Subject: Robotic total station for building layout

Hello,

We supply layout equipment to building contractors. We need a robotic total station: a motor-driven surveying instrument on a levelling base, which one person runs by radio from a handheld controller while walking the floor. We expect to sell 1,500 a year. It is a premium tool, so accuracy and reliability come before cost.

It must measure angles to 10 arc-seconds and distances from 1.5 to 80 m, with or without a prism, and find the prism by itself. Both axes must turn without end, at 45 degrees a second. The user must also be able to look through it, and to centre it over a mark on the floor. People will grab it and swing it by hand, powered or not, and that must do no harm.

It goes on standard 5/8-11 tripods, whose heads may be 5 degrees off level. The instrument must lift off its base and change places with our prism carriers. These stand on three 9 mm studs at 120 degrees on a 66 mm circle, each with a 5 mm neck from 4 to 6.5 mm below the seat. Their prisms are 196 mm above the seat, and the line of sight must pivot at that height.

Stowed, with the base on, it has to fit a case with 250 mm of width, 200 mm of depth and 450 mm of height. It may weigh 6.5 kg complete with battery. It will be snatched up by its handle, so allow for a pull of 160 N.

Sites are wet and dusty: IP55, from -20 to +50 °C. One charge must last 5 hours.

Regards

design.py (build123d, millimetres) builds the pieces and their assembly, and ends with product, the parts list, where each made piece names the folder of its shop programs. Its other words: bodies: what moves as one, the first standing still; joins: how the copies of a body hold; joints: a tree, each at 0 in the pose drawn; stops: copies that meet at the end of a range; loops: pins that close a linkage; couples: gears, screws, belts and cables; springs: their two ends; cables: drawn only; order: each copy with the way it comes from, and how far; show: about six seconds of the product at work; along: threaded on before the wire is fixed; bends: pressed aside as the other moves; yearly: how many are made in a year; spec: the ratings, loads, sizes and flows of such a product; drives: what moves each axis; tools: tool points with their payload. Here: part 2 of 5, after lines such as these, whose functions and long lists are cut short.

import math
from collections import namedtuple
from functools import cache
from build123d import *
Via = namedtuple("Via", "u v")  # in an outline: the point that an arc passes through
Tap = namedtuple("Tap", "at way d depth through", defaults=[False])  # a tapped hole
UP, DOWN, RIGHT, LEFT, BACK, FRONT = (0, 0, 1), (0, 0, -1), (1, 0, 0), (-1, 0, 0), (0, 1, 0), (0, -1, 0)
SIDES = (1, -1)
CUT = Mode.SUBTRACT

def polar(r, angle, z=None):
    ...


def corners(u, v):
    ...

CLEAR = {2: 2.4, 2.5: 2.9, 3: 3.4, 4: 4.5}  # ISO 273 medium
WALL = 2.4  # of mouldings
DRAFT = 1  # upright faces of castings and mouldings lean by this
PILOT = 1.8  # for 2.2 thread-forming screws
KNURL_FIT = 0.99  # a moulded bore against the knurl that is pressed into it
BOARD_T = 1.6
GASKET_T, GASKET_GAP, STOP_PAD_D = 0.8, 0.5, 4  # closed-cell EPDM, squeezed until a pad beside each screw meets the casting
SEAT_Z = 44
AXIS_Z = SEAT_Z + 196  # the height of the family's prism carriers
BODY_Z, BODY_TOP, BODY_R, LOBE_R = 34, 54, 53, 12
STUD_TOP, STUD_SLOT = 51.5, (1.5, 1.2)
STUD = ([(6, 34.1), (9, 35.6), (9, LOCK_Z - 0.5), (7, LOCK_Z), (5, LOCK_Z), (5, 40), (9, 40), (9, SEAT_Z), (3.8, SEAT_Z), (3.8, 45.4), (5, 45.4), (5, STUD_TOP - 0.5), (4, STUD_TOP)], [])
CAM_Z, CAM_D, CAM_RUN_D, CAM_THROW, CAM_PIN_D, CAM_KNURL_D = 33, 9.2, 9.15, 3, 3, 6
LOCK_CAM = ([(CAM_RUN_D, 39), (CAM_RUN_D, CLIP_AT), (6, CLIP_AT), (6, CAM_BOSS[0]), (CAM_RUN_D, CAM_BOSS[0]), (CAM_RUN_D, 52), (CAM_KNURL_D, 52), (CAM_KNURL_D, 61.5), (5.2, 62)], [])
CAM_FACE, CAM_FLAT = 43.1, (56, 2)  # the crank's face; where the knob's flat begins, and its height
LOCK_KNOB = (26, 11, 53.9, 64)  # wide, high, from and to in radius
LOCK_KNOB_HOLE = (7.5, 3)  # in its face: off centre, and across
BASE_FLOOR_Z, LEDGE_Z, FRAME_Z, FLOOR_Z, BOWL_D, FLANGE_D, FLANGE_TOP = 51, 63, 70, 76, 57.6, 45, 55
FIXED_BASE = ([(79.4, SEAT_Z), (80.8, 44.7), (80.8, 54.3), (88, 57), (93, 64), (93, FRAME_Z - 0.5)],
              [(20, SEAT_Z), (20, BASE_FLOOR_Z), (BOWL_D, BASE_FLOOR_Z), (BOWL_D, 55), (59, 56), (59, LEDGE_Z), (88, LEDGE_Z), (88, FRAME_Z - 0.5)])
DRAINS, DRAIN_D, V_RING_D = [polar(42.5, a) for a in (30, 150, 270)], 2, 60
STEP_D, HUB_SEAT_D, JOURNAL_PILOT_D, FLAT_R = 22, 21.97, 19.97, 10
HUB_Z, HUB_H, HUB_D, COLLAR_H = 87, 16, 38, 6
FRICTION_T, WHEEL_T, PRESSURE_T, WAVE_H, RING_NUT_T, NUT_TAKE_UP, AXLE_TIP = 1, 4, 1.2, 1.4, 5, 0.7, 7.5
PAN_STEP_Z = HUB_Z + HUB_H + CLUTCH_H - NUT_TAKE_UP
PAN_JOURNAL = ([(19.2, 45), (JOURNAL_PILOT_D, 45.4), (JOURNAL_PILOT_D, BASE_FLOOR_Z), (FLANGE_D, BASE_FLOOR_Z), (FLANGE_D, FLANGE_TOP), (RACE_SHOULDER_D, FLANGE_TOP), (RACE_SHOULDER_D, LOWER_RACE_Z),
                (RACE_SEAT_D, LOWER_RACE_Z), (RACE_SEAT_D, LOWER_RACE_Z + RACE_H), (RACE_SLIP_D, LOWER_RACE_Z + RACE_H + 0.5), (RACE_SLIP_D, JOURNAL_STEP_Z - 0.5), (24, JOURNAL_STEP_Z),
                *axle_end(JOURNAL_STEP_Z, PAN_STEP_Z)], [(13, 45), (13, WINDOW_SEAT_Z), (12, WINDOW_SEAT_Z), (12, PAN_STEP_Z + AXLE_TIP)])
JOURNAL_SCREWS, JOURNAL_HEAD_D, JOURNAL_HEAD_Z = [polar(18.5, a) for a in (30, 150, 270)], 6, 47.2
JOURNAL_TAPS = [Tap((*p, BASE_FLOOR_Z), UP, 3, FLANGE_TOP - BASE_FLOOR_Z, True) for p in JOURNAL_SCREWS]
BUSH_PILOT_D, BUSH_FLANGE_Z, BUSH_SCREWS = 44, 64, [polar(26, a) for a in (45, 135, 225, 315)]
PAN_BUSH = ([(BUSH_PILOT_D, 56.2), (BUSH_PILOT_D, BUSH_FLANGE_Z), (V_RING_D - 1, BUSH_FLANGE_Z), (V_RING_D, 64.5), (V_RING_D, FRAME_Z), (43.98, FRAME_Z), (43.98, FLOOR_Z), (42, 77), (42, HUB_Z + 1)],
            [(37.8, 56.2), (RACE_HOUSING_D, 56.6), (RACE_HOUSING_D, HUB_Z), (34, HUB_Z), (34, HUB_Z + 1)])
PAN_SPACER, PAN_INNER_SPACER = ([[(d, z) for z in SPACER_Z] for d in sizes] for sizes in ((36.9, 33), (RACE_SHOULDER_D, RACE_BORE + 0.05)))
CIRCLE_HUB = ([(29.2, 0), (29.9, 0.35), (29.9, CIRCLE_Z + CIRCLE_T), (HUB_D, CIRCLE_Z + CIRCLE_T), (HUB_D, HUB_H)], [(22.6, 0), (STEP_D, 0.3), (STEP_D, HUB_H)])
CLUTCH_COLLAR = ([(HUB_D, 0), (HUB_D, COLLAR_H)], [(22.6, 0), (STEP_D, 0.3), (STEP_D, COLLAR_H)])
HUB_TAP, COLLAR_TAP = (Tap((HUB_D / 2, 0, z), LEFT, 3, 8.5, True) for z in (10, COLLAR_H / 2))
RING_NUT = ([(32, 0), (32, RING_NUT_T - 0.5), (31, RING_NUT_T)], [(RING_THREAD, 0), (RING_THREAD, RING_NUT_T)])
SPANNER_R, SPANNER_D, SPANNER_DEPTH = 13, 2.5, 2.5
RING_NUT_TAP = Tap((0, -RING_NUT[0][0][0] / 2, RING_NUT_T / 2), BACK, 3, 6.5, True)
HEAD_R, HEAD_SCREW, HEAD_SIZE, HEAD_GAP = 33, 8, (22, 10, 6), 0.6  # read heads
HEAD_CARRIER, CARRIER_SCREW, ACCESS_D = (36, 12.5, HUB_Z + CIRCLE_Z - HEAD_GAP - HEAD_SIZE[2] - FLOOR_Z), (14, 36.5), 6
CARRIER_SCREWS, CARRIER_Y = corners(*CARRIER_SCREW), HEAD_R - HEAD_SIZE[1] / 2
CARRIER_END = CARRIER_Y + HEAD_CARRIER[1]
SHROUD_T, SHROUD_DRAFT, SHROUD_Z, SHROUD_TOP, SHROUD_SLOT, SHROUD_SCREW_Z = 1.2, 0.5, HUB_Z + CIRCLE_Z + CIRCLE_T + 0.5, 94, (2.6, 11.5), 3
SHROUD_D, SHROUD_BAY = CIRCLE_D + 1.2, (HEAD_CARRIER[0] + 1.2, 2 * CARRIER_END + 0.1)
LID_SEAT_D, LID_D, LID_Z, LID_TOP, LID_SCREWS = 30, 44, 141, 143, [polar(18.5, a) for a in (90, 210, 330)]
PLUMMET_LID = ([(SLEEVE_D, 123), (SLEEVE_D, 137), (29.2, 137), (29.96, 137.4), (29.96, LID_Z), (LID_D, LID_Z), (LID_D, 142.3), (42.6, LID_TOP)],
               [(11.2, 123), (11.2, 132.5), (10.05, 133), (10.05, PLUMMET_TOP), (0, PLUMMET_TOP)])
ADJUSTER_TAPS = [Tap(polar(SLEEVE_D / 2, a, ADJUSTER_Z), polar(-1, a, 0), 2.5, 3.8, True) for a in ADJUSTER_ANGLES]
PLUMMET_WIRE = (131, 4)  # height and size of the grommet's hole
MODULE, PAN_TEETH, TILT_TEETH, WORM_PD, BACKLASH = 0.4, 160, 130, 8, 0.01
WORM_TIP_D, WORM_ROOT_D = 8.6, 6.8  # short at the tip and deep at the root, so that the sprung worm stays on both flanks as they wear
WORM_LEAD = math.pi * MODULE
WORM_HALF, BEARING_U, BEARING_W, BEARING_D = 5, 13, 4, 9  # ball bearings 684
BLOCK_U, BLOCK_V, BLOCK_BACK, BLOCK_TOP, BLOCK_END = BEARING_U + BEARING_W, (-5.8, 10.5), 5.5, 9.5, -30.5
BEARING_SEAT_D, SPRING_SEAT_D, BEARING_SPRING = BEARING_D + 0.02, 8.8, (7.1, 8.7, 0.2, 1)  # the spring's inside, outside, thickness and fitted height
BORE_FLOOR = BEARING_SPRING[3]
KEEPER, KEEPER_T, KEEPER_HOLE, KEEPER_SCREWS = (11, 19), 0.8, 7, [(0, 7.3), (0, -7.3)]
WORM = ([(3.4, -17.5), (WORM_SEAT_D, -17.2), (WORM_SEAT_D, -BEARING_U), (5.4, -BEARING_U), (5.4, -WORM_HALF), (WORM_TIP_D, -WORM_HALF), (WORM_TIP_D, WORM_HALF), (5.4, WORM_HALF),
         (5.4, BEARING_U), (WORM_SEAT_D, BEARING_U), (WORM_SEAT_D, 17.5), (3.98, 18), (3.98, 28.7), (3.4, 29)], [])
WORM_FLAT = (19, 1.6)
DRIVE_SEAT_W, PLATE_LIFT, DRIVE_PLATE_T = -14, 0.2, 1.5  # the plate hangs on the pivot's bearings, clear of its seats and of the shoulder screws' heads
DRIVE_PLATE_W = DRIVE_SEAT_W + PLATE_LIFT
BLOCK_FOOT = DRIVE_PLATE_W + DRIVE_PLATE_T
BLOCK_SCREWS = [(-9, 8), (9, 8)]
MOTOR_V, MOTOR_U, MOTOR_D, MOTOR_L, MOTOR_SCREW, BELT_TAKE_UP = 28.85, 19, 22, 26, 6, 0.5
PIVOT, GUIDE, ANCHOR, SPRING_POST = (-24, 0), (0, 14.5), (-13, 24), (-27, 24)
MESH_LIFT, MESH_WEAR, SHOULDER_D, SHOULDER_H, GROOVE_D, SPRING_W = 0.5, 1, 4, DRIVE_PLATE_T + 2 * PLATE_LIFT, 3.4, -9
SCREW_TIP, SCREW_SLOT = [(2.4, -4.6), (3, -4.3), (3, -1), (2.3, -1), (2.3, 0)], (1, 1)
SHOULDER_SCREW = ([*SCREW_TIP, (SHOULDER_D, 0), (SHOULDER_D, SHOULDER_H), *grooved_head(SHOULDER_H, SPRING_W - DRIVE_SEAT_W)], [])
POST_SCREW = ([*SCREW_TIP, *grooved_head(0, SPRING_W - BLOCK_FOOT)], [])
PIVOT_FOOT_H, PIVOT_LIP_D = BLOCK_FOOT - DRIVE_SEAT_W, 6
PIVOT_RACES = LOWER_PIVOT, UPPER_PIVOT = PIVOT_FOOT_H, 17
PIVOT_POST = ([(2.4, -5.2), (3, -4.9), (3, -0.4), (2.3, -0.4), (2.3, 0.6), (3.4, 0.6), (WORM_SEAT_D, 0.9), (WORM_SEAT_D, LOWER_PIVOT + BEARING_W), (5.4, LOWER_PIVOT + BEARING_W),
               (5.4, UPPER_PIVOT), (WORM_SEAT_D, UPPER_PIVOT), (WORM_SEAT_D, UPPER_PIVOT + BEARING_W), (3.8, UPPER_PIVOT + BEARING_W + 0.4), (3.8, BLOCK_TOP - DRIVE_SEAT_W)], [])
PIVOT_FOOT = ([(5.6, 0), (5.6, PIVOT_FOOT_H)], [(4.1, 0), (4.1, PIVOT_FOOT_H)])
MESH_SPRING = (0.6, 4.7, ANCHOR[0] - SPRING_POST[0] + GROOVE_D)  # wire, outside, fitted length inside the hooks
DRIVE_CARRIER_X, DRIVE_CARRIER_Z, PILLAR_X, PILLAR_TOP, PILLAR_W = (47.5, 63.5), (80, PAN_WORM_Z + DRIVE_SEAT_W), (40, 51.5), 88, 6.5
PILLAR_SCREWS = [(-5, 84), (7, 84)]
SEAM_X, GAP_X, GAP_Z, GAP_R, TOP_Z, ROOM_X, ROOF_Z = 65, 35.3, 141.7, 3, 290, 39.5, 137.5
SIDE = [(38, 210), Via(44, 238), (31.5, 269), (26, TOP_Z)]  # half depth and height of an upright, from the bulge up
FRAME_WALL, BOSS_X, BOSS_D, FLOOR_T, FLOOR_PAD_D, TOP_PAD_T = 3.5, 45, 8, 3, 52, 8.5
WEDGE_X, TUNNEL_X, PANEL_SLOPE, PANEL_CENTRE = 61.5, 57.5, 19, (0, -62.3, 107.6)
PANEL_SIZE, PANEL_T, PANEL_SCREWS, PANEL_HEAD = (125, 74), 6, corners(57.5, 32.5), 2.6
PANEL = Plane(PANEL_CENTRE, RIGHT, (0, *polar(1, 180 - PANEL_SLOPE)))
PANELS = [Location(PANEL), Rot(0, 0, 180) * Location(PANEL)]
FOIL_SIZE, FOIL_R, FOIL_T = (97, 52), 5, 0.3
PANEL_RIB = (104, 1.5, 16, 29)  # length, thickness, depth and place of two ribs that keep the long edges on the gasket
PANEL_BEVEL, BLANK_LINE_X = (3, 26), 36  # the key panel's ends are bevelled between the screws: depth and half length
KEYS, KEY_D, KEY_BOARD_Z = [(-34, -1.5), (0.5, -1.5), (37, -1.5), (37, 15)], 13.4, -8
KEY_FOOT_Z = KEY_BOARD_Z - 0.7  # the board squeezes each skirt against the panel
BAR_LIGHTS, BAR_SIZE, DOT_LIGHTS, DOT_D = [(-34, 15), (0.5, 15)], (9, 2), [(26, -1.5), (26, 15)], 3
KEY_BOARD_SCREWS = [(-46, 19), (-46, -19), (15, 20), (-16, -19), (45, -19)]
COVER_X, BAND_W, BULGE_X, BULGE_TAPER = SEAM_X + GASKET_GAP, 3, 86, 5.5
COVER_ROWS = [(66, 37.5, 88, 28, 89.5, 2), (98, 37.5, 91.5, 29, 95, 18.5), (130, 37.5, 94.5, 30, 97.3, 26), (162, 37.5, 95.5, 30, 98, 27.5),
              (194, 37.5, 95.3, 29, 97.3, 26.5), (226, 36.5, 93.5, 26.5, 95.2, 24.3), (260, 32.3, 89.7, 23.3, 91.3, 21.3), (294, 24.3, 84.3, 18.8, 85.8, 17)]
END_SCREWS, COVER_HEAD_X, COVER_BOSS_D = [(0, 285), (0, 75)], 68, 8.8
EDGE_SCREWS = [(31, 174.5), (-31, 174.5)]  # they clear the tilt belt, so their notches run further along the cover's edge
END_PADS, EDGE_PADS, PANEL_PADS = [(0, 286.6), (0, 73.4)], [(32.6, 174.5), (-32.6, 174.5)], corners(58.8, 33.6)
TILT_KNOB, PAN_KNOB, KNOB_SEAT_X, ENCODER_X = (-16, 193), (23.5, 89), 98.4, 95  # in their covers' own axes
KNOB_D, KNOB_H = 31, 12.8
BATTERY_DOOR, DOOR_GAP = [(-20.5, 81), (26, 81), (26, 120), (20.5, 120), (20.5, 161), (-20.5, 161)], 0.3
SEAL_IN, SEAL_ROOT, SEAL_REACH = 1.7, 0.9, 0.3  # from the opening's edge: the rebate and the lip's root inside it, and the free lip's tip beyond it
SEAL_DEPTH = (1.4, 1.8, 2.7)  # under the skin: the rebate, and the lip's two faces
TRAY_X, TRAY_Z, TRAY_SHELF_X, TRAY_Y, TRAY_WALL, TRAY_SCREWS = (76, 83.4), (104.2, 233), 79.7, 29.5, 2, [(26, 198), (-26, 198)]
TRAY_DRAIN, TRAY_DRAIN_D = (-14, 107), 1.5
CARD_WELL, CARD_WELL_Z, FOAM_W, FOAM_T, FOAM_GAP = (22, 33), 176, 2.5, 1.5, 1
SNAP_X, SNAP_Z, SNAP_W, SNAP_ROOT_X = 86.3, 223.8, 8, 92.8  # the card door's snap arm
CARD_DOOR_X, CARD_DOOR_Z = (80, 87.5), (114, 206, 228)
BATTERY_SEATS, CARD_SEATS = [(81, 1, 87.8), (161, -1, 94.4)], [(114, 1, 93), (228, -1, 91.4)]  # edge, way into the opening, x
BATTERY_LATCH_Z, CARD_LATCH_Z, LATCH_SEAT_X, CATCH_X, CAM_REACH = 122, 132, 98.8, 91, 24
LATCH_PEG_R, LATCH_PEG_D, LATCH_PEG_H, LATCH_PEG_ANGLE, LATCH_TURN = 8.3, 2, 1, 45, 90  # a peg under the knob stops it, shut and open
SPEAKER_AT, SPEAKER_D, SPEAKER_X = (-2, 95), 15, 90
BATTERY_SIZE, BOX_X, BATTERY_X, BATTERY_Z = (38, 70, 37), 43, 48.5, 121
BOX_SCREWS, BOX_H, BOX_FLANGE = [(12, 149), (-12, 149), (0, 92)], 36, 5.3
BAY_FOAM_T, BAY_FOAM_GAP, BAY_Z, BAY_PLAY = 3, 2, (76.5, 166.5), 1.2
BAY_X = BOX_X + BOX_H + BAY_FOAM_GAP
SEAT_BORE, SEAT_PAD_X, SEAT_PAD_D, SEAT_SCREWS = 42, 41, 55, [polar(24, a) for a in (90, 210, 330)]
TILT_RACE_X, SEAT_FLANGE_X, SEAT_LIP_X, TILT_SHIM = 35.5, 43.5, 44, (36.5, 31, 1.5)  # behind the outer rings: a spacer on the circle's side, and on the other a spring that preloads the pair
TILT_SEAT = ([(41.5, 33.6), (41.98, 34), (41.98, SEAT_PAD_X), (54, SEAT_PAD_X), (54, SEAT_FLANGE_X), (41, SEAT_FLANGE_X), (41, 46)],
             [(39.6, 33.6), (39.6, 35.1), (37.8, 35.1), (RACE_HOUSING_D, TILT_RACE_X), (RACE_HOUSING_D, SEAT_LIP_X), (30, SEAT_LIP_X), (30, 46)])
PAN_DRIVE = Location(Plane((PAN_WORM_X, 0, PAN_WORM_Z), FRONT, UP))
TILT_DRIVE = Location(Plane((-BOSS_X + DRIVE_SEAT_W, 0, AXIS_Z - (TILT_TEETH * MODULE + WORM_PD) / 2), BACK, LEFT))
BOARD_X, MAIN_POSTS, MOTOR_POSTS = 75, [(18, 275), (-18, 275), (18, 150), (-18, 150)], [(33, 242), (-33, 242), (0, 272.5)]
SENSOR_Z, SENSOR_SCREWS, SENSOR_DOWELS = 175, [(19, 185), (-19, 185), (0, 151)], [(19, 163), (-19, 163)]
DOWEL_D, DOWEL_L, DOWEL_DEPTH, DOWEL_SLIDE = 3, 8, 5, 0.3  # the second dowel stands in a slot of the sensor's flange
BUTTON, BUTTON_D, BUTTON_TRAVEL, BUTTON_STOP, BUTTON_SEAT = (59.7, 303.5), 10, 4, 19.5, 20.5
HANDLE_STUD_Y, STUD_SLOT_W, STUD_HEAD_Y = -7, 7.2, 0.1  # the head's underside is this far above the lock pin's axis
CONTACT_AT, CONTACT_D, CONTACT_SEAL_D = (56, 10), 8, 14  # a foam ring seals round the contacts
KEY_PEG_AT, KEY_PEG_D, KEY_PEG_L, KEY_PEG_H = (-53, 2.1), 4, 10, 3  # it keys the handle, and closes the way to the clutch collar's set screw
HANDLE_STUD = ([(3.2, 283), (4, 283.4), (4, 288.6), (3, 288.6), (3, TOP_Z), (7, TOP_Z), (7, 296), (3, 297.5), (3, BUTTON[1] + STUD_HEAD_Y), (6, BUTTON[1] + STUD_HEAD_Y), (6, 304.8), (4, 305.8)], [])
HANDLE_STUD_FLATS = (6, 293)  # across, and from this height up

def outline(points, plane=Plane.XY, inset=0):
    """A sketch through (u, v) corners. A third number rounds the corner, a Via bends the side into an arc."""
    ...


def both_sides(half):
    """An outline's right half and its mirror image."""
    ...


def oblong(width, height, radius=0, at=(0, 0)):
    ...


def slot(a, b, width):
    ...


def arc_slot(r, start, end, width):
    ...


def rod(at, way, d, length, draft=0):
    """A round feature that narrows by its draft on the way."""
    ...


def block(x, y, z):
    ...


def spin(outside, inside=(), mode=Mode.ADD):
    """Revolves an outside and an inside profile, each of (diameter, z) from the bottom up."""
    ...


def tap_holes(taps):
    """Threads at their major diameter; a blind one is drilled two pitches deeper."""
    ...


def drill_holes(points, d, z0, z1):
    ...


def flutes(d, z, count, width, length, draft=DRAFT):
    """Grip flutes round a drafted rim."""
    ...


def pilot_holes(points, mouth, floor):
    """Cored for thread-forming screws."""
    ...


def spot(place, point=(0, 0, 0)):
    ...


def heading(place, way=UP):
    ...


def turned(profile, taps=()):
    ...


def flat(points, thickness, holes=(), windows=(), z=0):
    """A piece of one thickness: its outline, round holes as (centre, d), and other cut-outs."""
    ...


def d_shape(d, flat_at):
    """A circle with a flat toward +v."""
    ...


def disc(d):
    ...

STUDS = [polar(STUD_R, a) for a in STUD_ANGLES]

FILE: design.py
def make_lock_knob():
    wide, high, near, far = LOCK_KNOB
    with BuildPart() as knob:
        extrude(outline(oblong(wide, high, 2), Plane.XY.offset(near)), far - near, taper=2)
        for s in SIDES:
            extrude(outline(oblong(5.6, high - 4, 1.2, (s * 8.2, 0)), Plane.XY.offset(near)), far - near - 2, taper=2, mode=CUT)
        drill_holes([(0, 0)], CAM_KNURL_D * KNURL_FIT, near, LOCK_CAM[0][-1][1])
        drill_holes([(LOCK_KNOB_HOLE[0], 0)], LOCK_KNOB_HOLE[1], far - 3, far)
        add(block((-3, 3), (CAM_FLAT[1] - 0.04, 3.5), (CAM_FLAT[0] + 0.2, far - 1)))
    return knob.part


# ================================================================ pan bearing, circles and clutches
BASE_TAPS = [Tap((*p, SEAT_Z), UP, 5, 9) for p in STUDS]


def make_fixed_base():
    with BuildPart() as base:
        spin(*FIXED_BASE)
        drill_holes(DRAINS, DRAIN_D, BODY_TOP, LEDGE_Z)
        drill_holes(JOURNAL_SCREWS, CLEAR[3], SEAT_Z, BASE_FLOOR_Z)
        drill_holes(JOURNAL_SCREWS, JOURNAL_HEAD_D, SEAT_Z, JOURNAL_HEAD_Z)
        tap_holes(BASE_TAPS)
    return base.part


def make_stud():
    with BuildPart() as stud:
        spin(*STUD)
        add(block((-5, 5), (-STUD_SLOT[0] / 2, STUD_SLOT[0] / 2), (0, STUD[0][0][1] + STUD_SLOT[1])), mode=CUT)
    return stud.part


def make_pan_journal():
    with BuildPart() as journal:
        spin(*PAN_JOURNAL)
        add(block((FLAT_R, 15), (-8, 8), (HUB_Z + 1, PAN_STEP_Z)), mode=CUT)
        tap_holes(JOURNAL_TAPS)
    return journal.part


def make_pan_bush():
    with BuildPart() as bush:
        spin(*PAN_BUSH)
        drill_holes(BUSH_SCREWS, CLEAR[3], BUSH_FLANGE_Z, FRAME_Z)
    return bush.part


def make_pan_spacer():
    return turned(PAN_SPACER)


def make_pan_inner_spacer():
    return turned(PAN_INNER_SPACER)


HEAD_CARRIER_OUTLINE = oblong(*HEAD_CARRIER[:2], 2, (0, CARRIER_Y + HEAD_CARRIER[1] / 2))
HEAD_CARRIER_HOLES = [p for p in CARRIER_SCREWS if p[1] > 0]
HEAD_CARRIER_TAPS = [Tap((s * HEAD_SCREW, HEAD_R, HEAD_CARRIER[2]), DOWN, 2.5, HEAD_CARRIER[2], True) for s in SIDES]
SHROUD_TAP = Tap((0, CARRIER_END, SHROUD_SCREW_Z), FRONT, 2, 4)


def make_head_carrier():
    with BuildPart() as carrier:
        extrude(outline(HEAD_CARRIER_OUTLINE), HEAD_CARRIER[2])
        drill_holes(HEAD_CARRIER_HOLES, CLEAR[2.5], 0, HEAD_CARRIER[2])
        tap_holes([*HEAD_CARRIER_TAPS, SHROUD_TAP])
    return carrier.part


def shroud_body(wall=0):
    """The room under the shroud, or that form with a wall round it."""
    with BuildPart() as body:
        for plan in (disc(SHROUD_D + 2 * wall), oblong(*[size + 2 * wall for size in SHROUD_BAY], 1 + wall)):
            extrude(outline(plan, Plane.XY.offset(FLOOR_Z)), SHROUD_Z + wall - FLOOR_Z, taper=SHROUD_DRAFT)
    return body.part


def shroud_slots():
    wide, high = SHROUD_SLOT
    return extrude(outline(oblong(wide, 100), Plane.XY.offset(FLOOR_Z)), high, taper=SHROUD_DRAFT, mode=Mode.PRIVATE)


def make_circle_shroud():
    with BuildPart() as shroud:
        add([shroud_body(SHROUD_T), rod((0, 0, SHROUD_Z), UP, HUB_D + 1 + 2 * SHROUD_T, SHROUD_TOP - SHROUD_Z, DRAFT)])
        add([shroud_body(), shroud_slots(), rod((0, 0, SHROUD_Z), UP, HUB_D + 0.8, SHROUD_TOP - SHROUD_Z, -DRAFT)], mode=CUT)
    return shroud.part


def make_circle_hub():
    return turned(CIRCLE_HUB, [HUB_TAP])


def make_clutch_collar():
    return turned(CLUTCH_COLLAR, [COLLAR_TAP])


def make_friction_washer():
    return flat(disc(HUB_D), FRICTION_T, [((0, 0), STEP_D + 0.3)])


def make_pressure_washer():
    return flat(disc(HUB_D), PRESSURE_T, windows=[d_shape(STEP_D + 0.2, FLAT_R + 0.1)])


def make_ring_nut():
    with BuildPart() as nut:
        spin(*RING_NUT)
        drill_holes([(s * SPANNER_R, 0) for s in SIDES], SPANNER_D, RING_NUT_T - SPANNER_DEPTH, RING_NUT_T)
        tap_holes([RING_NUT_TAP])
    return nut.part


def wheel_blank(teeth):
    d = (teeth + 2) * MODULE
    return [(d, 0), (d, WHEEL_T)], [(22.6, 0), (STEP_D + 0.04, 0.3), (STEP_D + 0.04, WHEEL_T)]


def worm_wheel(teeth):
    r = teeth * MODULE / 2
    half = lambda h: math.degrees((WORM_LEAD / 4 - BACKLASH / 2 - h * math.tan(math.radians(20))) / r)
    flank = [(-1.25 * MODULE, -1), (MODULE, -1), (MODULE, 1), (-1.25 * MODULE, 1)]
    twist = math.degrees(WHEEL_T * MODULE / WORM_PD / r)
    ring = lambda turn, z: Face(Wire.make_polygon([polar(r + h, 360 * k / teeth + s * half(h) + turn, z) for k in range(teeth) for h, s in flank]))
    with BuildPart() as wheel:
        loft([ring(-twist / 2, 0), ring(twist / 2, WHEEL_T)], ruled=True, clean=False)
        spin(wheel_blank(teeth)[1], mode=CUT)
    return wheel.part


def make_pan_wheel():
    return worm_wheel(PAN_TEETH)


def make_tilt_wheel():
    return worm_wheel(TILT_TEETH)


def make_plummet_lid():
    with BuildPart() as lid:
        spin(*PLUMMET_LID)
        add(rod((0, 0, PLUMMET_WIRE[0]), FRONT, PLUMMET_WIRE[1], 9), mode=CUT)
        drill_holes(LID_SCREWS, CLEAR[2.5], LID_Z, LID_TOP)
        tap_holes(ADJUSTER_TAPS)
    return lid.part


# ================================================================ worm drive, the same on both axes
WORM_ROOT_W = WORM_LEAD / 2 + BACKLASH - (WORM_PD - WORM_ROOT_D) * math.tan(math.radians(20))


def make_worm():
    root, rise = WORM_ROOT_D / 2, 2.4 * MODULE
    mouth = WORM_ROOT_W / 2 + rise * math.tan(math.radians(20))
    section = outline([(root, -WORM_ROOT_W / 2), (root + rise, -mouth), (root + rise, mouth), (root, WORM_ROOT_W / 2)], Plane.XZ).face()
    groove = Solid.sweep(section, Wire([Edge.make_helix(WORM_LEAD, WORM_LEAD, root)]), is_frenet=True)
    with BuildPart() as worm:
        spin(*WORM)
        for turn in range(-5, 5):
            add(Pos(0, 0, turn * WORM_LEAD) * groove, mode=CUT, clean=False)
        add(block((WORM_FLAT[1], 3), (-3, 3), (WORM_FLAT[0], 30)), mode=CUT, clean=False)
    return worm.part


BLOCK_OUTLINE = [(BEARING_U, BLOCK_BACK, 3.2), (BEARING_U, BLOCK_V[0]), (BLOCK_U, BLOCK_V[0]), (BLOCK_U, BLOCK_V[1]), (PIVOT[0], BLOCK_V[1], 3), (BLOCK_END, 4, 3), (BLOCK_END, BLOCK_V[0], 3),
                 (-BEARING_U, BLOCK_V[0]), (-BEARING_U, BLOCK_BACK, 3.2)]
BLOCK_TAPS = [Tap((*p, BLOCK_FOOT), UP, 2.5, 6) for p in BLOCK_SCREWS]
KEEPER_TAPS = [Tap((BLOCK_U, *p), LEFT, 2, BEARING_W, True) for p in KEEPER_SCREWS]
BLOCK_BORES = [((BLOCK_U, 0, 0), LEFT, 2 * BLOCK_U + BORE_FLOOR), ((*PIVOT, BLOCK_FOOT), UP, UPPER_PIVOT - LOWER_PIVOT + BEARING_W + BORE_FLOOR)]  # mouth, way and depth


def make_worm_block():
    with BuildPart() as housing:
        extrude(outline(BLOCK_OUTLINE, Plane.XY.offset(BLOCK_FOOT)), BLOCK_TOP - BLOCK_FOOT)
        for mouth, way, depth in BLOCK_BORES:
            add([rod(mouth, way, SPRING_SEAT_D, depth), rod(mouth, way, BEARING_SEAT_D, depth - BORE_FLOOR / 2)], mode=CUT)
        drill_holes([PIVOT], PIVOT_LIP_D, BLOCK_FOOT, BLOCK_TOP)
        tap_holes(BLOCK_TAPS + KEEPER_TAPS)
    return housing.part


def make_bearing_keeper():
    return flat(oblong(*KEEPER, 2), KEEPER_T, [((0, 0), KEEPER_HOLE), *[(p, CLEAR[2]) for p in KEEPER_SCREWS]])


def swing_slot(point):
    """Where a fixed screw runs in the plate as this swings into mesh and out of it."""
    ends = [Vector(*PIVOT) + (Vector(*point) - Vector(*PIVOT)).rotate(Axis.Z, angle) for angle in (MESH_WEAR, -MESH_LIFT)]
    return slot(*[(end.X, end.Y) for end in ends], SHOULDER_D + 0.25)


MOTOR_FLANGE = (MOTOR_V - 11, MOTOR_V + 11, 9.5)  # from and to in y, top


def make_floating_plate():
    t, (v0, v1, top) = DRIVE_PLATE_T, MOTOR_FLANGE
    root = MOTOR_U - t
    with BuildPart() as plate:
        rim = [(BLOCK_U, 1.5, 1), (BLOCK_U, v0), (root, v0), (root, v1), (-8, v1, 3), (-18, 29, 3), (-31, 29, 3), (-29.5, -5.3, 4), (-21.5, -5.3, 2), (-18.5, -2.3, 2), (-18.5, 1.5, 1.5)]
        add(flat(rim, t, [(PIVOT, KEEPER_HOLE), (SPRING_POST, CLEAR[3]), *[(p, CLEAR[2.5]) for p in BLOCK_SCREWS]], [swing_slot(GUIDE), swing_slot(ANCHOR)], DRIVE_PLATE_W))
        cw = BLOCK_FOOT + t
        flange = [(root, BLOCK_FOOT), Via(root + t * 0.7071, cw - t * 0.7071), (MOTOR_U, cw), (MOTOR_U, top), (MOTOR_U + t, top), (MOTOR_U + t, cw), Via(root + 2 * t * 0.7071, cw - 2 * t * 0.7071), (root, DRIVE_PLATE_W)]
        extrude(outline(flange, Plane.XZ.offset(-v1)), v1 - v0)
        for w, d in ((0, 7.2), (-MOTOR_SCREW, 2.3), (MOTOR_SCREW, 2.3)):  # the motor slides in these to tighten the belt
            extrude(outline(slot((MOTOR_V - BELT_TAKE_UP, w), (MOTOR_V + BELT_TAKE_UP, w), d), Plane.YZ.offset(MOTOR_U)), t, mode=CUT)
    return plate.part


DRIVE_CARRIER_OUTLINE = [(DRIVE_CARRIER_X[0], -10, 1), (DRIVE_CARRIER_X[1], -10, 1), (DRIVE_CARRIER_X[1], 17, 2), (34, 29.5, 3), (30, 22, 3), (DRIVE_CARRIER_X[0], 14, 4.2)]
DRIVE_CARRIER_TAPS = [Tap(spot(PAN_DRIVE, (*p, DRIVE_SEAT_W)), DOWN, 3, 6) for p in (PIVOT, GUIDE, ANCHOR)]


def make_drive_carrier():
    (inner, outer), (low, high) = DRIVE_CARRIER_X, DRIVE_CARRIER_Z
    with BuildPart() as carrier:
        extrude(outline(DRIVE_CARRIER_OUTLINE, Plane.XY.offset(low)), high - low)
        add([rod((inner, *p), RIGHT, CLEAR[3], outer - inner) for p in PILLAR_SCREWS], mode=CUT)
        tap_holes(DRIVE_CARRIER_TAPS)
    return carrier.part


def slotted(profile):
    (wide, deep), top = SCREW_SLOT, profile[0][-1][1]
    with BuildPart() as fastener:
        spin(*profile)
        add(block((-4, 4), (-wide / 2, wide / 2), (top - deep, top)), mode=CUT)
    return fastener.part


def make_shoulder_screw():
    return slotted(SHOULDER_SCREW)


def make_spring_post():
    return slotted(POST_SCREW)


def make_pivot_post():
    return slotted(PIVOT_POST)


def make_pivot_foot():
    return turned(PIVOT_FOOT)


def coil(spring):
    wire, outside, length = spring
    return turned(([(outside, 0), (outside, length)], [(outside - 2 * wire, 0), (outside - 2 * wire, length)]))


def make_mesh_spring():
    return coil(MESH_SPRING)


# ================================================================ alidade frame
SIDE_OUTLINE = both_sides([(SIDE[0][0], FRAME_Z), *SIDE])
FRAME_FACE = PANEL.offset(-PANEL_T - GASKET_GAP)
TILT_POSTS = [spot(TILT_DRIVE, (*p, 0))[1:] for p in (PIVOT, GUIDE, ANCHOR)]
TILT_HEAD_POSTS = [(y, AXIS_Z + z) for y, z in corners(HEAD_R, HEAD_SCREW)]
WALL_TAPS = [Tap((s * BOSS_X, *p), (-s, 0, 0), d, depth) for s, d, depth, points in
             [(1, 3, 6.5, MAIN_POSTS), (1, 2.5, 6.5, SENSOR_SCREWS), (1, 2.5, 6, TILT_HEAD_POSTS), (-1, 3, 6.5, MOTOR_POSTS), (-1, 3, 6.5, TILT_POSTS)] for p in points]
BOX_TAPS = [Tap((-BOX_X, *p), RIGHT, 2.5, 5) for p in BOX_SCREWS[:2]] + [Tap((-BOX_X, *BOX_SCREWS[2]), RIGHT, 2.5, 5.5, True)]  # the lowest boss stops short of the shroud
DOWEL_HOLES = [(BOSS_X, *p) for p in SENSOR_DOWELS]
# These bosses are faced in the holding in which their side's tilt seat is cut: (place, diameter)
FACED_BOSSES = [(p, BOSS_D - 1.5 * (p[1:] in TILT_HEAD_POSTS)) for p in [t.at for t in WALL_TAPS] + DOWEL_HOLES]
FRAME_TAPS = [
    *WALL_TAPS, *BOX_TAPS,
    *[Tap((DRIVE_CARRIER_X[0], *p), LEFT, 3, DRIVE_CARRIER_X[0] - PILLAR_X[0], True) for p in PILLAR_SCREWS],
    *[Tap((*p, LID_Z), DOWN, 2.5, LID_Z - ROOF_Z, True) for p in LID_SCREWS],
    *[Tap((s * SEAT_PAD_X, y, AXIS_Z + z), (-s, 0, 0), 3, 6, True) for s in SIDES for y, z in SEAT_SCREWS],
    *[Tap((s * SEAM_X, *p), (-s, 0, 0), 2.5, 6) for s, points in ((1, END_SCREWS + TRAY_SCREWS), (-1, END_SCREWS + EDGE_SCREWS)) for p in points],
    *[Tap((*p, FRAME_Z), UP, d, FLOOR_Z - FRAME_Z, True) for d, points in ((3, BUSH_SCREWS), (2.5, CARRIER_SCREWS)) for p in points],
    *[Tap((s * BUTTON[0], HANDLE_STUD_Y, TOP_Z), DOWN, 4, TOP_PAD_T, True) for s in SIDES],
    *[Tap(spot(panel, (*p, -PANEL_T - GASKET_GAP)), heading(panel, DOWN), 2.5, 5) for panel in PANELS for p in PANEL_SCREWS],
]


def wedge_y(z):
    return -FRAME_FACE.origin.Y - (z - FRAME_FACE.origin.Z) * math.tan(math.radians(PANEL_SLOPE))


def telescope_gap(floor):
    grow = 50 * math.tan(math.radians(DRAFT))
    gap = both_sides([(GAP_X + grow, floor - grow, GAP_R), (GAP_X + grow, TOP_Z + 10)])
    for s in SIDES:
        extrude(outline(gap, Plane.XZ.offset(s * 50)), -s * 50, taper=DRAFT, mode=CUT)


@cache
def frame_outside(stock=0):
    """Two uprights on a foot with a sloping nose at each end; the die parts at y = 0."""
    low, top = FRAME_Z - 3 * stock, [(SIDE[-1][0], TOP_Z + 3 * stock)] * bool(stock)
    with BuildPart() as noses:
        extrude(outline(both_sides([(wedge_y(z) + stock, z) for z in (low, 150)]), Plane.YZ), SEAM_X, both=True)
        extrude(outline(oblong(2 * WEDGE_X + 1.4, 2 * (GAP_Z - 60), at=(0, 60)), Plane.XZ), 70, both=True, taper=DRAFT, mode=Mode.INTERSECT)
    with BuildPart() as uprights:
        extrude(outline(both_sides([(SIDE[0][0], low), *SIDE, *top]), Plane.YZ), SEAM_X + 3 * stock, both=True)
        telescope_gap(low - 10)
        fillet([e for e in uprights.edges() if abs(e.center().X) < ROOM_X and abs(e.center().Y) > 20 and e.bounding_box().size.Z > 1], GAP_R)
    with BuildPart() as frame:
        add([noses.part, block((-ROOM_X, ROOM_X), (GAP_R - SIDE[0][0], SIDE[0][0] - GAP_R), (low, GAP_Z + GAP_R))])
        telescope_gap(GAP_Z)
        add(uprights.part)
        if stock:
            drafted = both_sides([(SEAM_X + 2 * stock, FRAME_Z - 1.5 * stock), (SEAM_X + 2 * stock, TOP_Z + 1.5 * stock)])
            extrude(outline(drafted, Plane.XZ), 75, both=True, taper=DRAFT, mode=Mode.INTERSECT)
    return frame.part

@cache
def frame_core(reach=1, stock=0):
    # The sand core: the foot's tunnel and a pocket in each upright, less the bosses
    with BuildPart() as core:
        for s in SIDES:
            extrude(outline(SIDE_OUTLINE, Plane.YZ.offset(s * ROOM_X), FRAME_WALL), s * (SEAM_X + reach - ROOM_X))
        tunnel = both_sides([(54.5, FRAME_Z + FLOOR_T, 2), (54.5, 78, 2), (TUNNEL_X, 80), (TUNNEL_X, 130), (54.5, 132, 2), (54.5, ROOF_Z, 2)])
        extrude(outline(tunnel, Plane.XZ), wedge_y(FRAME_Z) + reach, both=True)
        drill_holes([(0, 0)], FLOOR_PAD_D, FRAME_Z, FLOOR_Z)
        drill_holes(BUSH_SCREWS, BOSS_D, FRAME_Z, FLOOR_Z)
        for y, _ in PILLAR_SCREWS:
            face, step = DRIVE_CARRIER_X[0] + stock, DRIVE_CARRIER_Z[0] + stock
            pillar = [(PILLAR_X[0], FRAME_Z), (PILLAR_X[1], FRAME_Z), (PILLAR_X[1], step), (face, step), (face, PILLAR_TOP), (PILLAR_X[0], PILLAR_TOP)]
            extrude(outline(pillar, Plane.XZ.offset(-y)), PILLAR_W / 2, both=True, mode=CUT)
        for s in SIDES:
            add(rod((s * 30, 0, AXIS_Z), (s, 0, 0), SEAT_PAD_D - 1, SEAT_PAD_X + 1 - 30), mode=CUT)
            add(block((s * 48, s * (SEAM_X + 2)), (-13, 18), (TOP_Z - TOP_PAD_T, TOP_Z)), mode=CUT)
            extrude(outline(oblong(HEAD_CARRIER[0] + 1, 11, 3, (0, s * (CARRIER_Y + 7.5))), Plane.XY.offset(FRAME_Z)), FLOOR_Z + stock - FRAME_Z, mode=CUT)
            for y, z in END_SCREWS[1:] + (EDGE_SCREWS if s < 0 else TRAY_SCREWS):
                extrude(outline(slot((y, z), (math.copysign(37, y), z) if y else (y, z - 3), BOSS_D - 1), Plane.YZ.offset(s * 54)), s * (SEAM_X + 2 - 54), mode=CUT)
        add([rod((math.copysign(BOSS_X + stock, x), y, z), (-x, 0, 0), d, 7 + stock) for (x, y, z), d in FACED_BOSSES] + [rod(t.at, t.way, BOSS_D, t.depth if t.through else 7) for t in BOX_TAPS], mode=CUT)
        add(block((-BOX_X, BOX_TAPS[2].depth - BOX_X), (-2, 2), (FRAME_Z, BOX_SCREWS[2][1])), mode=CUT)
    return core.part


def make_frame():
    with BuildPart() as frame:
        add(frame_outside())
        add(frame_core(), mode=CUT)
        add(rod((-SEAM_X, 0, AXIS_Z), RIGHT, SEAT_BORE, 2 * SEAM_X), mode=CUT)
        add([rod((s * SEAT_PAD_X, 0, AXIS_Z), (s, 0, 0), SEAT_PAD_D, 2) for s in SIDES], mode=CUT)
        drill_holes([(0, 0)], BUSH_PILOT_D, FRAME_Z, FLOOR_Z)
        drill_holes([(0, 0)], LID_SEAT_D, ROOF_Z, GAP_Z)
        drill_holes([(0, 0)], LID_D + 1, LID_Z, GAP_Z + 1)
        drill_holes(CARRIER_SCREWS, ACCESS_D, ROOF_Z, GAP_Z)
        drill_holes([CONTACT_AT], CONTACT_D + 0.1, 278, TOP_Z)
        drill_holes([CONTACT_AT], CONTACT_SEAL_D, TOP_Z - FOAM_GAP, TOP_Z)
        drill_holes([KEY_PEG_AT], KEY_PEG_D, 278, TOP_Z)
        add([rod(p, LEFT, DOWEL_D, DOWEL_DEPTH + 0.5) for p in DOWEL_HOLES], mode=CUT)
        tap_holes(FRAME_TAPS)
    return frame.part


def make_tilt_seat():
    with BuildPart() as seat:
        spin(*TILT_SEAT)
        drill_holes(SEAT_SCREWS, CLEAR[3], SEAT_PAD_X, SEAT_FLANGE_X)
    return seat.part


def make_tilt_spacer():
    outside, inside, high = TILT_SHIM
    return flat(disc(outside), high, [((0, 0), inside)])


def make_contact_seal():
    return flat(disc(CONTACT_SEAL_D - 0.2), FOAM_T, [((0, 0), CONTACT_D + 0.2)])


def make_handle_stud():
    across, z = HANDLE_STUD_FLATS
    with BuildPart() as stud:
        spin(*HANDLE_STUD)
        add([block((s * across / 2, s * 5), (-5, 5), (z, 298)) for s in SIDES], mode=CUT)
    return stud.part


# ================================================================ side covers and doors: built on the right, the left ones are turned round
def across_x(x):
    return Plane.YZ.offset(x)


@cache
def cover_body(inset=0):
    """The cover's outer form, or the same form further in, open toward the frame."""
    band = COVER_X + BAND_W
    start = 60 if inset else band - 0.5
    sections = []
    for z, seam, edge_x, edge_y, face_x, face_y in COVER_ROWS:
        root = seam + (band - 58) * (seam - edge_y) / (edge_x - band)
        crown, face_y = face_x + 0.035 * face_y - inset, max(face_y - 0.4 * inset, 1)
        half = [(face_x - inset, face_y), (edge_x - 0.9 * inset, edge_y - 0.8 * inset), (58, root - 1.1 * inset)]
        sections.append(outline([Via(crown, 0), *half, *[(x, -y) for x, y in reversed(half)]], Plane.XY.offset(z)))
    lean = lambda x: 0.3 + inset + (x - band) * math.tan(math.radians(DRAFT))
    limits = [(start, FRAME_Z + lean(start)), (105, FRAME_Z + lean(105)), (105, TOP_Z - lean(105)), (start, TOP_Z - lean(start))]
    ends = []
    for x in (start, BULGE_X - inset):
        less = 0.6 + 1.05 * inset + BULGE_TAPER * (x - band) / (BULGE_X - band)
        ends.append(outline(both_sides([(34.6 - less, 204), Via(SIDE[1].u - less, SIDE[1].v), (26 - less, 274)]), across_x(x)))
    with BuildPart() as bulge:
        loft(ends, ruled=True)
        fillet(bulge.faces().sort_by(Axis.X)[-1].edges().filter_by(GeomType.LINE, reverse=True), 3 - inset)
    with BuildPart() as body:
        loft(sections)
        extrude(outline(limits, Plane.XZ), 60, both=True, mode=Mode.INTERSECT)
        add(bulge.part)
        if not inset:
            extrude(outline(SIDE_OUTLINE, across_x(COVER_X)), BAND_W, taper=DRAFT)
    return body.part


@cache
def cover_shell():
    with BuildPart() as shell:
        add(cover_body())
        add(cover_body(WALL), mode=CUT)
    return shell.part


def battery_opening(gap=0):
    with BuildPart() as opening:
        extrude(outline(BATTERY_DOOR, across_x(84), gap), 20)
    return opening.part


def card_opening(gap=0):
    """The card door wraps round both edges. Door and opening each have their own draft."""
    (low, high), (bottom, step, top), lean = CARD_DOOR_X, CARD_DOOR_Z, 0.25 if gap > 0 else -0.25
    with BuildPart() as opening:
        extrude(outline([(low + gap, bottom + gap), (104, bottom + gap + lean), (104, top - gap - lean), (high + gap, top - gap), (high + gap, step - gap - lean / 3), (low + gap, step - gap)], Plane.XZ), 50, both=True)
    return opening.part


def counterbores(points):
    return [rod((105, *p), LEFT, 5.9, 105 - COVER_HEAD_X, 0.6) for p in points]


def ledge(edge, way, x, wall_x, y, width):
    """It reaches from the wall into a door's opening."""
    section = [(x - 1.6, edge + 3.9 * way), (x, edge + 3.8 * way), (x, edge + 0.15 * way), (wall_x, edge + 0.05 * way), (wall_x, edge - 2.2 * way), (x - 1.6, edge - 2.1 * way)]
    extrude(outline(section, Plane.XZ.offset(y)), width / 2, both=True)


def cover_features(screws, pads, knob, opening, seats):
    """What both covers have: screw bosses, the knob's seat, the door's opening and its four ledges."""
    with BuildPart() as bosses:
        add([rod((102, *p), LEFT, COVER_BOSS_D, 102 - COVER_X, 0.6) for p in screws])
        add(cover_body(WALL / 2), mode=Mode.INTERSECT)
    add(cover_shell())
    add([bosses.part, *[rod((SEAM_X, *p), RIGHT, STOP_PAD_D, 1) for p in pads]])
    root = COVER_X + BAND_W if knob == PAN_KNOB else ENCODER_X
    with BuildPart() as turret:
        add(rod((root - 0.2, *knob), RIGHT, 26 if knob == PAN_KNOB else 21, KNOB_SEAT_X - root + 0.2, DRAFT))
        if knob == PAN_KNOB:
            add(cover_body(WALL / 2), mode=CUT)
    add(turret.part)
    add(rod((COVER_X, *knob), RIGHT, 21 if knob == PAN_KNOB else 19, ENCODER_X - COVER_X, DRAFT), mode=CUT)
    add([rod((ENCODER_X - 1, *knob), RIGHT, 7.2, 6), *counterbores(screws), *[rod((SEAM_X, *p), RIGHT, CLEAR[2.5], 4) for p in screws]], mode=CUT)
    add(opening, mode=CUT)
    for edge, way, x in seats:
        for y in (-9, 9):
            ledge(edge, way, x, x + 2.8, y, 5)


def catch(y, z, wide, high):
    """A rib for the latch's cam to ride on."""
    extrude(outline(oblong(wide, high, at=(y, z)), across_x(95.4)), CATCH_X - 95.4, taper=DRAFT)


def make_left_cover():
    with BuildPart() as cover:
        cover_features(END_SCREWS + EDGE_SCREWS, END_PADS + EDGE_PADS, TILT_KNOB, battery_opening(), BATTERY_SEATS)
        for s in SIDES:
            catch(s * 23.6, BATTERY_LATCH_Z, 5.6, 1.8)
    return cover.part


def make_right_cover():
    with BuildPart() as cover:
        cover_features(END_SCREWS, END_PADS, PAN_KNOB, card_opening(), CARD_SEATS)
        ledge(CARD_DOOR_Z[2], -1, SNAP_X + 1.7, 94.2, 0, SNAP_W)
        catch(0, CARD_DOOR_Z[0] - 3.5, 1.8, 6)
        add(rod((96, *SPEAKER_AT), LEFT, SPEAKER_D + 1.2, 96 - SPEAKER_X, DRAFT) & cover_body(WALL / 2))
        add(rod((SPEAKER_X, *SPEAKER_AT), RIGHT, SPEAKER_D - 2, 2.6, DRAFT), mode=CUT)
        for rise, length in ((-4.5, 6), (-1.5, 10), (1.5, 10), (4.5, 6)):
            extrude(outline(oblong(length + 0.4, 1.6, at=(SPEAKER_AT[0], SPEAKER_AT[1] + rise)), across_x(99)), -7.5, taper=1.5, mode=CUT)
        extrude(outline(oblong(38, 1, at=(0, AXIS_Z)), across_x(96)), -2.5, mode=CUT)  # the tilt axis's mark, for taping the instrument's height
        add(rod((90, *TRAY_DRAIN), RIGHT, TRAY_DRAIN_D, 10), mode=CUT)
    return cover.part


def card_well(more=0):
    return oblong(CARD_WELL[0] + 2 * more, CARD_WELL[1] + 2 * more, 2 + more, (0, CARD_WELL_Z))


def make_card_tray():
    (back, floor), (low, high), rim = TRAY_X, TRAY_Z, BOARD_X + BOARD_T + FOAM_GAP
    under, middle = floor - TRAY_WALL, (low + high) / 2
    with BuildPart() as tray:
        extrude(outline(oblong(90, high - low, at=(0, middle)), across_x(back)), 22, taper=0.6)
        with BuildPart(mode=CUT):  # the room behind the door, and a gutter for each of its edges
            extrude(outline(oblong(100, high - low - 2 * TRAY_WALL, at=(0, middle)), across_x(TRAY_SHELF_X)), 22, taper=-0.6)
            extrude(outline(oblong(2 * TRAY_Y, 140, at=(0, middle)), across_x(TRAY_SHELF_X)), floor - TRAY_SHELF_X, taper=DRAFT, mode=CUT)
        extrude(outline(oblong(2 * (TRAY_Y - TRAY_WALL), 140, at=(0, middle)), across_x(back)), under - back, taper=DRAFT, mode=CUT)
        add(cover_body(WALL + 0.1), mode=Mode.INTERSECT)
        extrude(outline(card_well(TRAY_WALL), across_x(under)), rim - under, taper=DRAFT)
        extrude(outline(card_well(), across_x(rim)), floor - rim, taper=-DRAFT, mode=CUT)
        add([rod((under + 0.5, *p), LEFT, BOSS_D, under + 0.5 - SEAM_X, 0.6) for p in TRAY_SCREWS])
        add([rod((floor, *p), LEFT, 5.5, floor - COVER_HEAD_X + 0.5, 0.6) for p in TRAY_SCREWS] + [rod((SEAM_X, *p), RIGHT, CLEAR[2.5], 3) for p in TRAY_SCREWS], mode=CUT)
    return tray.part


def door_features(opening, seats, latch_z):
    add(cover_shell())
    add(opening(DOOR_GAP), mode=Mode.INTERSECT)
    with BuildPart() as pads:
        for edge, way, x in seats:
            for y in (-9, 9):
                extrude(outline(oblong(4, 1.8, at=(y, edge + way * 2.7)), across_x(x)), 5, taper=-DRAFT)
        add(cover_body(WALL / 2), mode=Mode.INTERSECT)
    add(pads.part)
    add([rod((96.6, 0, latch_z), RIGHT, 22.4, LATCH_SEAT_X - 96.6, 5), rod((96.6, 0, latch_z), LEFT, 12.4, 96.5 - CATCH_X, DRAFT)])
    add([rod((CATCH_X, 0, latch_z), RIGHT, 8.2, 10, -0.6), rod((LATCH_SEAT_X - 1, 0, latch_z), RIGHT, 12, 2)], mode=CUT)
    track = arc_slot(LATCH_PEG_R, LATCH_PEG_ANGLE, LATCH_PEG_ANGLE + LATCH_TURN, LATCH_PEG_D + 0.2)
    extrude(outline(track, Plane((LATCH_SEAT_X - LATCH_PEG_H - 0.2, 0, latch_z), BACK, RIGHT)), 3, mode=CUT)


def make_battery_door():
    with BuildPart() as rebate:
        add(cover_body(SEAL_DEPTH[0]))
        add(battery_opening(SEAL_IN), mode=CUT)
    with BuildPart() as door:
        door_features(battery_opening, BATTERY_SEATS, BATTERY_LATCH_Z)
        add(rebate.part, mode=CUT)
        for y, z, wide, root in ((0, 92, 24, 93.6), (-13, 150, 8, 97.4), (13, 150, 8, 97.4)):  # ribs that keep the battery on its contacts
            extrude(outline(oblong(wide, 1.8, at=(y, z)), across_x(root)), BATTERY_X + BATTERY_SIZE[2] - root, taper=DRAFT)
    return door.part


CARD_SNAP = [(SNAP_X - 2.5, SNAP_Z - 1), (95, SNAP_Z - 1.3), (95, SNAP_Z + 1.3), (SNAP_ROOT_X, SNAP_Z + 1.3), (SNAP_ROOT_X, SNAP_Z), (SNAP_X, SNAP_Z), (SNAP_X, SNAP_Z + 0.9),
             (SNAP_X - 0.5, SNAP_Z + 0.9), (SNAP_X - 2.5, SNAP_Z - 0.2)]


def make_card_door():
    tip, root = TRAY_X[1] + FOAM_GAP, 97
    with BuildPart() as rib:  # it presses on the well's seal
        extrude(outline(card_well(FOAM_W / 2 + 0.65), across_x(tip)), root - tip, taper=-0.6)
        extrude(outline(card_well(FOAM_W / 2 - 0.65), across_x(tip)), root - tip, taper=0.6, mode=CUT)
    with BuildPart() as door:
        door_features(card_opening, CARD_SEATS, CARD_LATCH_Z)
        extrude(outline(CARD_SNAP, Plane.XZ), SNAP_W / 2, both=True)
        add(rib.part)
    return door.part


def make_battery_door_seal():
    rebate, outer, inner = SEAL_DEPTH
    with BuildPart() as seal:
        add(cover_body(rebate))
        add(battery_opening(SEAL_ROOT), mode=Mode.INTERSECT)
        with BuildPart():
            add(cover_body(outer))
            add(battery_opening(-SEAL_REACH), mode=Mode.INTERSECT)
        add(cover_body(inner), mode=CUT)
        add(battery_opening(SEAL_IN), mode=CUT)
    return seal.part


def make_card_door_seal():
    return flat(card_well(FOAM_W), FOAM_T, windows=[card_well()])


LATCH_SQUARE, LATCH_CAM_T = 5.5, 2.6


def make_latch_knob():
    """z = 0 is the door's seat; the fin lies along x."""
    stem = LATCH_SEAT_X - CATCH_X
    with BuildPart() as knob:
        spin([(21, 0.1), (20.6, 1.4), (13, 2.8), (5, 3.4)])
        extrude(outline(oblong(17, 4, 1.6), Plane.XY.offset(1.5)), 9.5, taper=5)
        for s in SIDES:
            extrude(outline([(s * 10, 1.6), Via(s * 5.5, 5), (s * 3, 11.2), (s * 10, 11.2)], Plane.XZ), 3, both=True, mode=CUT)
        spin([(21, 0.1), (20.6, 1.4), (13, 2.8), (5, 3.4)])
        add(rod((0, 0, 0.1), DOWN, 8.1, stem + 0.1, 0.5))
        add(rod(polar(LATCH_PEG_R, LATCH_PEG_ANGLE, 0.1), DOWN, LATCH_PEG_D, LATCH_PEG_H + 0.1))
        extrude(outline(oblong(LATCH_SQUARE, LATCH_SQUARE), Plane.XY.offset(-stem)), -LATCH_CAM_T + 1.2)
        add(rod((0, 0, -stem - LATCH_CAM_T), UP, PILOT, 10), mode=CUT)
    return knob.part


def make_latch_cam():
    with BuildPart() as cam:
        extrude(outline(both_sides([(7, -6, 3), (CAM_REACH, -3, 2), (CAM_REACH, 3, 2), (7, 6, 3)])), LATCH_CAM_T, taper=2)
        extrude(outline(oblong(LATCH_SQUARE + 0.1, LATCH_SQUARE + 0.1), Plane.XY.offset(1.2)), 2, mode=CUT)
        drill_holes([(0, 0)], 2.4, 0, 2)
        for s in SIDES:  # ramps onto the catches
            extrude(outline([(s * 2, LATCH_CAM_T), (s * 6, LATCH_CAM_T - 1.5), (s * 6, 3), (s * 2, 3)], across_x(17)), 8, mode=CUT)
            extrude(outline([(s * 2, LATCH_CAM_T), (s * 6, LATCH_CAM_T - 1.5), (s * 6, 3), (s * 2, 3)], across_x(-25)), 8, mode=CUT)
    return cam.part


def make_drive_knob():
    with BuildPart() as knob:
        spin([(KNOB_D, 0), (KNOB_D - 0.4, KNOB_H - 2), (KNOB_D - 3, KNOB_H - 0.4), (14, KNOB_H)])
        spin([(KNOB_D - 5, 0), (KNOB_D - 5.4, KNOB_H - 2.4)], [(0, 0), (0, 4.4), (9.3, 4.4), (9.7, 4.7), (9.7, 7.6), (9.9, KNOB_H - 2.4)], CUT)
        extrude(outline(d_shape(6.05, 1.53), Plane.XY.offset(4)), 7.2, taper=0.55, mode=CUT)
        flutes(KNOB_D, 0, 36, 1.5, KNOB_H - 1)
    return knob.part


def make_cover_gasket():
    with BuildPart() as gasket:
        with BuildSketch():
            add(outline(SIDE_OUTLINE, inset=0.2))
            add(outline(SIDE_OUTLINE, inset=FRAME_WALL), mode=CUT)
            with Locations(END_SCREWS + EDGE_SCREWS):
                Circle(4.7)
                Circle(1.5, mode=CUT)
            with Locations(END_PADS + EDGE_PADS):
                Circle(STOP_PAD_D / 2 + 0.1, mode=CUT)
            for (_, z), way in zip(END_PADS, SIDES):
                add(outline(oblong(STOP_PAD_D + 0.2, 5, at=(0, z + 2.5 * way))), mode=CUT)
        extrude(amount=GASKET_T)
    return gasket.part


def contact_outline(more=0):
    """A blunt corner keys the contact block."""
    first, *others = oblong(20 + 2 * more, 8 + 2 * more)
    return [(*first, 3 + more), *others]


def battery_outline(more=0):
    """One blunt corner keys the pack."""
    wide, high, _ = BATTERY_SIZE
    first, *others = oblong(wide + 2 * more, high + 2 * more, 2.2 + more)
    return [(*first[:2], 8 + more), *others]


def make_battery_box():
    """z = 0 is its back, y is the height from the battery's middle."""
    with BuildPart() as box:
        extrude(outline(battery_outline(2.8), Plane.XY.offset(BOX_H)), -BOX_H, taper=0.7)
        extrude(outline(battery_outline(BOX_FLANGE), Plane.XY.offset(BOX_H)), -2, taper=0.7)
        extrude(outline(battery_outline(0.8), Plane.XY.offset(BOX_H)), 2 - BOX_H, taper=0.7, mode=CUT)
        for y in (-20, 20):
            extrude(outline(oblong(28, 1.6, at=(0, y)), Plane.XY.offset(1)), BATTERY_X - BOX_X - 1, taper=DRAFT)
        extrude(outline(contact_outline()), 2, mode=CUT)
        drill_holes([(y, z - BATTERY_Z) for y, z in BOX_SCREWS], CLEAR[2.5], 0, 2)
    return box.part


def make_battery_box_seal():
    return flat(battery_outline(BOX_FLANGE), BAY_FOAM_T, windows=[battery_outline(BAY_PLAY)])


def make_battery_tray():
    """Its rim follows the cover's inside, and is notched for the lower screw's boss."""
    low, high = BAY_Z
    middle = (0, (low + high) / 2)
    with BuildPart() as tray:
        extrude(outline(oblong(90, high - low, at=middle), across_x(BAY_X)), 18, taper=0.6)
        extrude(outline(oblong(100, high - low - 2 * TRAY_WALL, at=middle), across_x(BAY_X + TRAY_WALL)), 18, taper=-0.6, mode=CUT)
        add(cover_body(WALL + 0.1), mode=Mode.INTERSECT)
        extrude(outline(battery_outline(BAY_PLAY), Plane((BAY_X, 0, BATTERY_Z), BACK, RIGHT)), TRAY_WALL, taper=-DRAFT, mode=CUT)
        add(rod((102, *END_SCREWS[1]), LEFT, COVER_BOSS_D + 0.2, 30, 0.6), mode=CUT)
    return tray.part


# ================================================================ key panel and blank cover: z = 0 is the face
def panel_features():
    wide, high = PANEL_SIZE
    with BuildPart() as slab:
        extrude(outline(oblong(wide, high, 2.5), Plane.XY.offset(-PANEL_T)), PANEL_T, taper=5)
        fillet(slab.edges().group_by(Axis.Z)[-1], 1)
    add(slab.part)
    x, y = wide / 2 - 2.8, high / 2 - 2.8
    room = both_sides([(x - 6.2, -y), (x - 6.2, -y + 5.7, 2), (x, -y + 5.7), (x, y - 5.7), (x - 6.2, y - 5.7, 2), (x - 6.2, y)])
    extrude(outline(room, Plane.XY.offset(-PANEL_T)), PANEL_T - WALL, taper=3, mode=CUT)
    length, thick, deep, place = PANEL_RIB
    for s in SIDES:
        extrude(outline(oblong(length, thick, at=(0, s * place)), Plane.XY.offset(-WALL)), WALL - deep, taper=0.6)
    add([rod((*p, -PANEL_T - GASKET_GAP), UP, STOP_PAD_D, 1) for p in PANEL_PADS])
    add([rod((*p, -PANEL_T - GASKET_GAP), UP, CLEAR[2.5] + 0.1, PANEL_T, DRAFT) for p in PANEL_SCREWS], mode=CUT)
    add([rod((*p, -PANEL_HEAD), UP, 4.8, PANEL_HEAD, -DRAFT) for p in PANEL_SCREWS], mode=CUT)


def make_key_panel():
    with BuildPart() as panel:
        panel_features()
        extrude(outline(oblong(FOIL_SIZE[0] + 0.4, FOIL_SIZE[1] + 0.4, FOIL_R + 0.2)), -FOIL_T, mode=CUT)
        deep, half = PANEL_BEVEL
        for s in SIDES:
            extrude(outline(oblong(10, 2 * half, at=(s * (PANEL_SIZE[0] / 2 + 5 - deep), 0))), -deep, taper=45, mode=CUT)
        add([rod((*p, -WALL + 0.5), DOWN, 5, -KEY_BOARD_Z - WALL + 0.5, DRAFT) for p in KEY_BOARD_SCREWS])
        pilot_holes(KEY_BOARD_SCREWS, KEY_BOARD_Z, -WALL)
        drill_holes(KEYS, KEY_D + 0.4, -WALL, 0)
        drill_holes(DOT_LIGHTS, DOT_D + 0.1, -WALL, 0)
        for p in BAR_LIGHTS:
            extrude(outline(oblong(BAR_SIZE[0] + 0.1, BAR_SIZE[1] + 0.1, at=p)), -WALL, mode=CUT)
    return panel.part


def make_blank_cover():
    with BuildPart() as cover:
        panel_features()
        for s in SIDES:
            extrude(outline(oblong(1.4, 2 * PANEL_RIB[3], at=(s * BLANK_LINE_X, 0)), Plane.XY.offset(-WALL + 0.5)), -3, taper=DRAFT)
            extrude(outline(oblong(0.8, PANEL_SIZE[1] + 2, at=(s * BLANK_LINE_X, 0))), -0.4, mode=CUT)
    return cover.part


def make_key_foil():
    holes = [*[(p, KEY_D + 0.8) for p in KEYS], *[(p, DOT_D + 0.2) for p in DOT_LIGHTS]]
    return flat(oblong(*FOIL_SIZE, FOIL_R), FOIL_T, holes, [oblong(BAR_SIZE[0] + 0.2, BAR_SIZE[1] + 0.2, at=p) for p in BAR_LIGHTS], -FOIL_T)


def make_key():
    """A rubber dome whose skirt seals between panel and board; its plunger stands over the switch."""
    return turned(([(15.8, KEY_FOOT_Z), (15.6, -WALL), (KEY_D, -WALL), (KEY_D - 0.1, 0), (KEY_D - 2, 0.4)],
                   [(12.2, KEY_FOOT_Z), (11, -0.8), (4, -0.8), (3.6, -2.5), (0, -2.5)]))


def make_panel_gasket():
    """The corner screws stand outside the seal."""
    x, y, (u, v) = WEDGE_X - 4, PANEL_SIZE[1] / 2 - 4.5, PANEL_SCREWS[0]
    rim = [(u - 1.5, -y - 4.5), (u - 1.5, 1.5 - v, 1.5), (x + 4.6, 1.5 - v), (x + 4.6, v - 1.5), (u - 1.5, v - 1.5, 1.5), (u - 1.5, y + 4.5)]
    window = both_sides([(x - 5, -y), (x - 5, -y + 5, 2), (x, -y + 5), (x, y - 5), (x - 5, y - 5, 2), (x - 5, y)])
    return flat(both_sides(rim), GASKET_T, windows=[window])
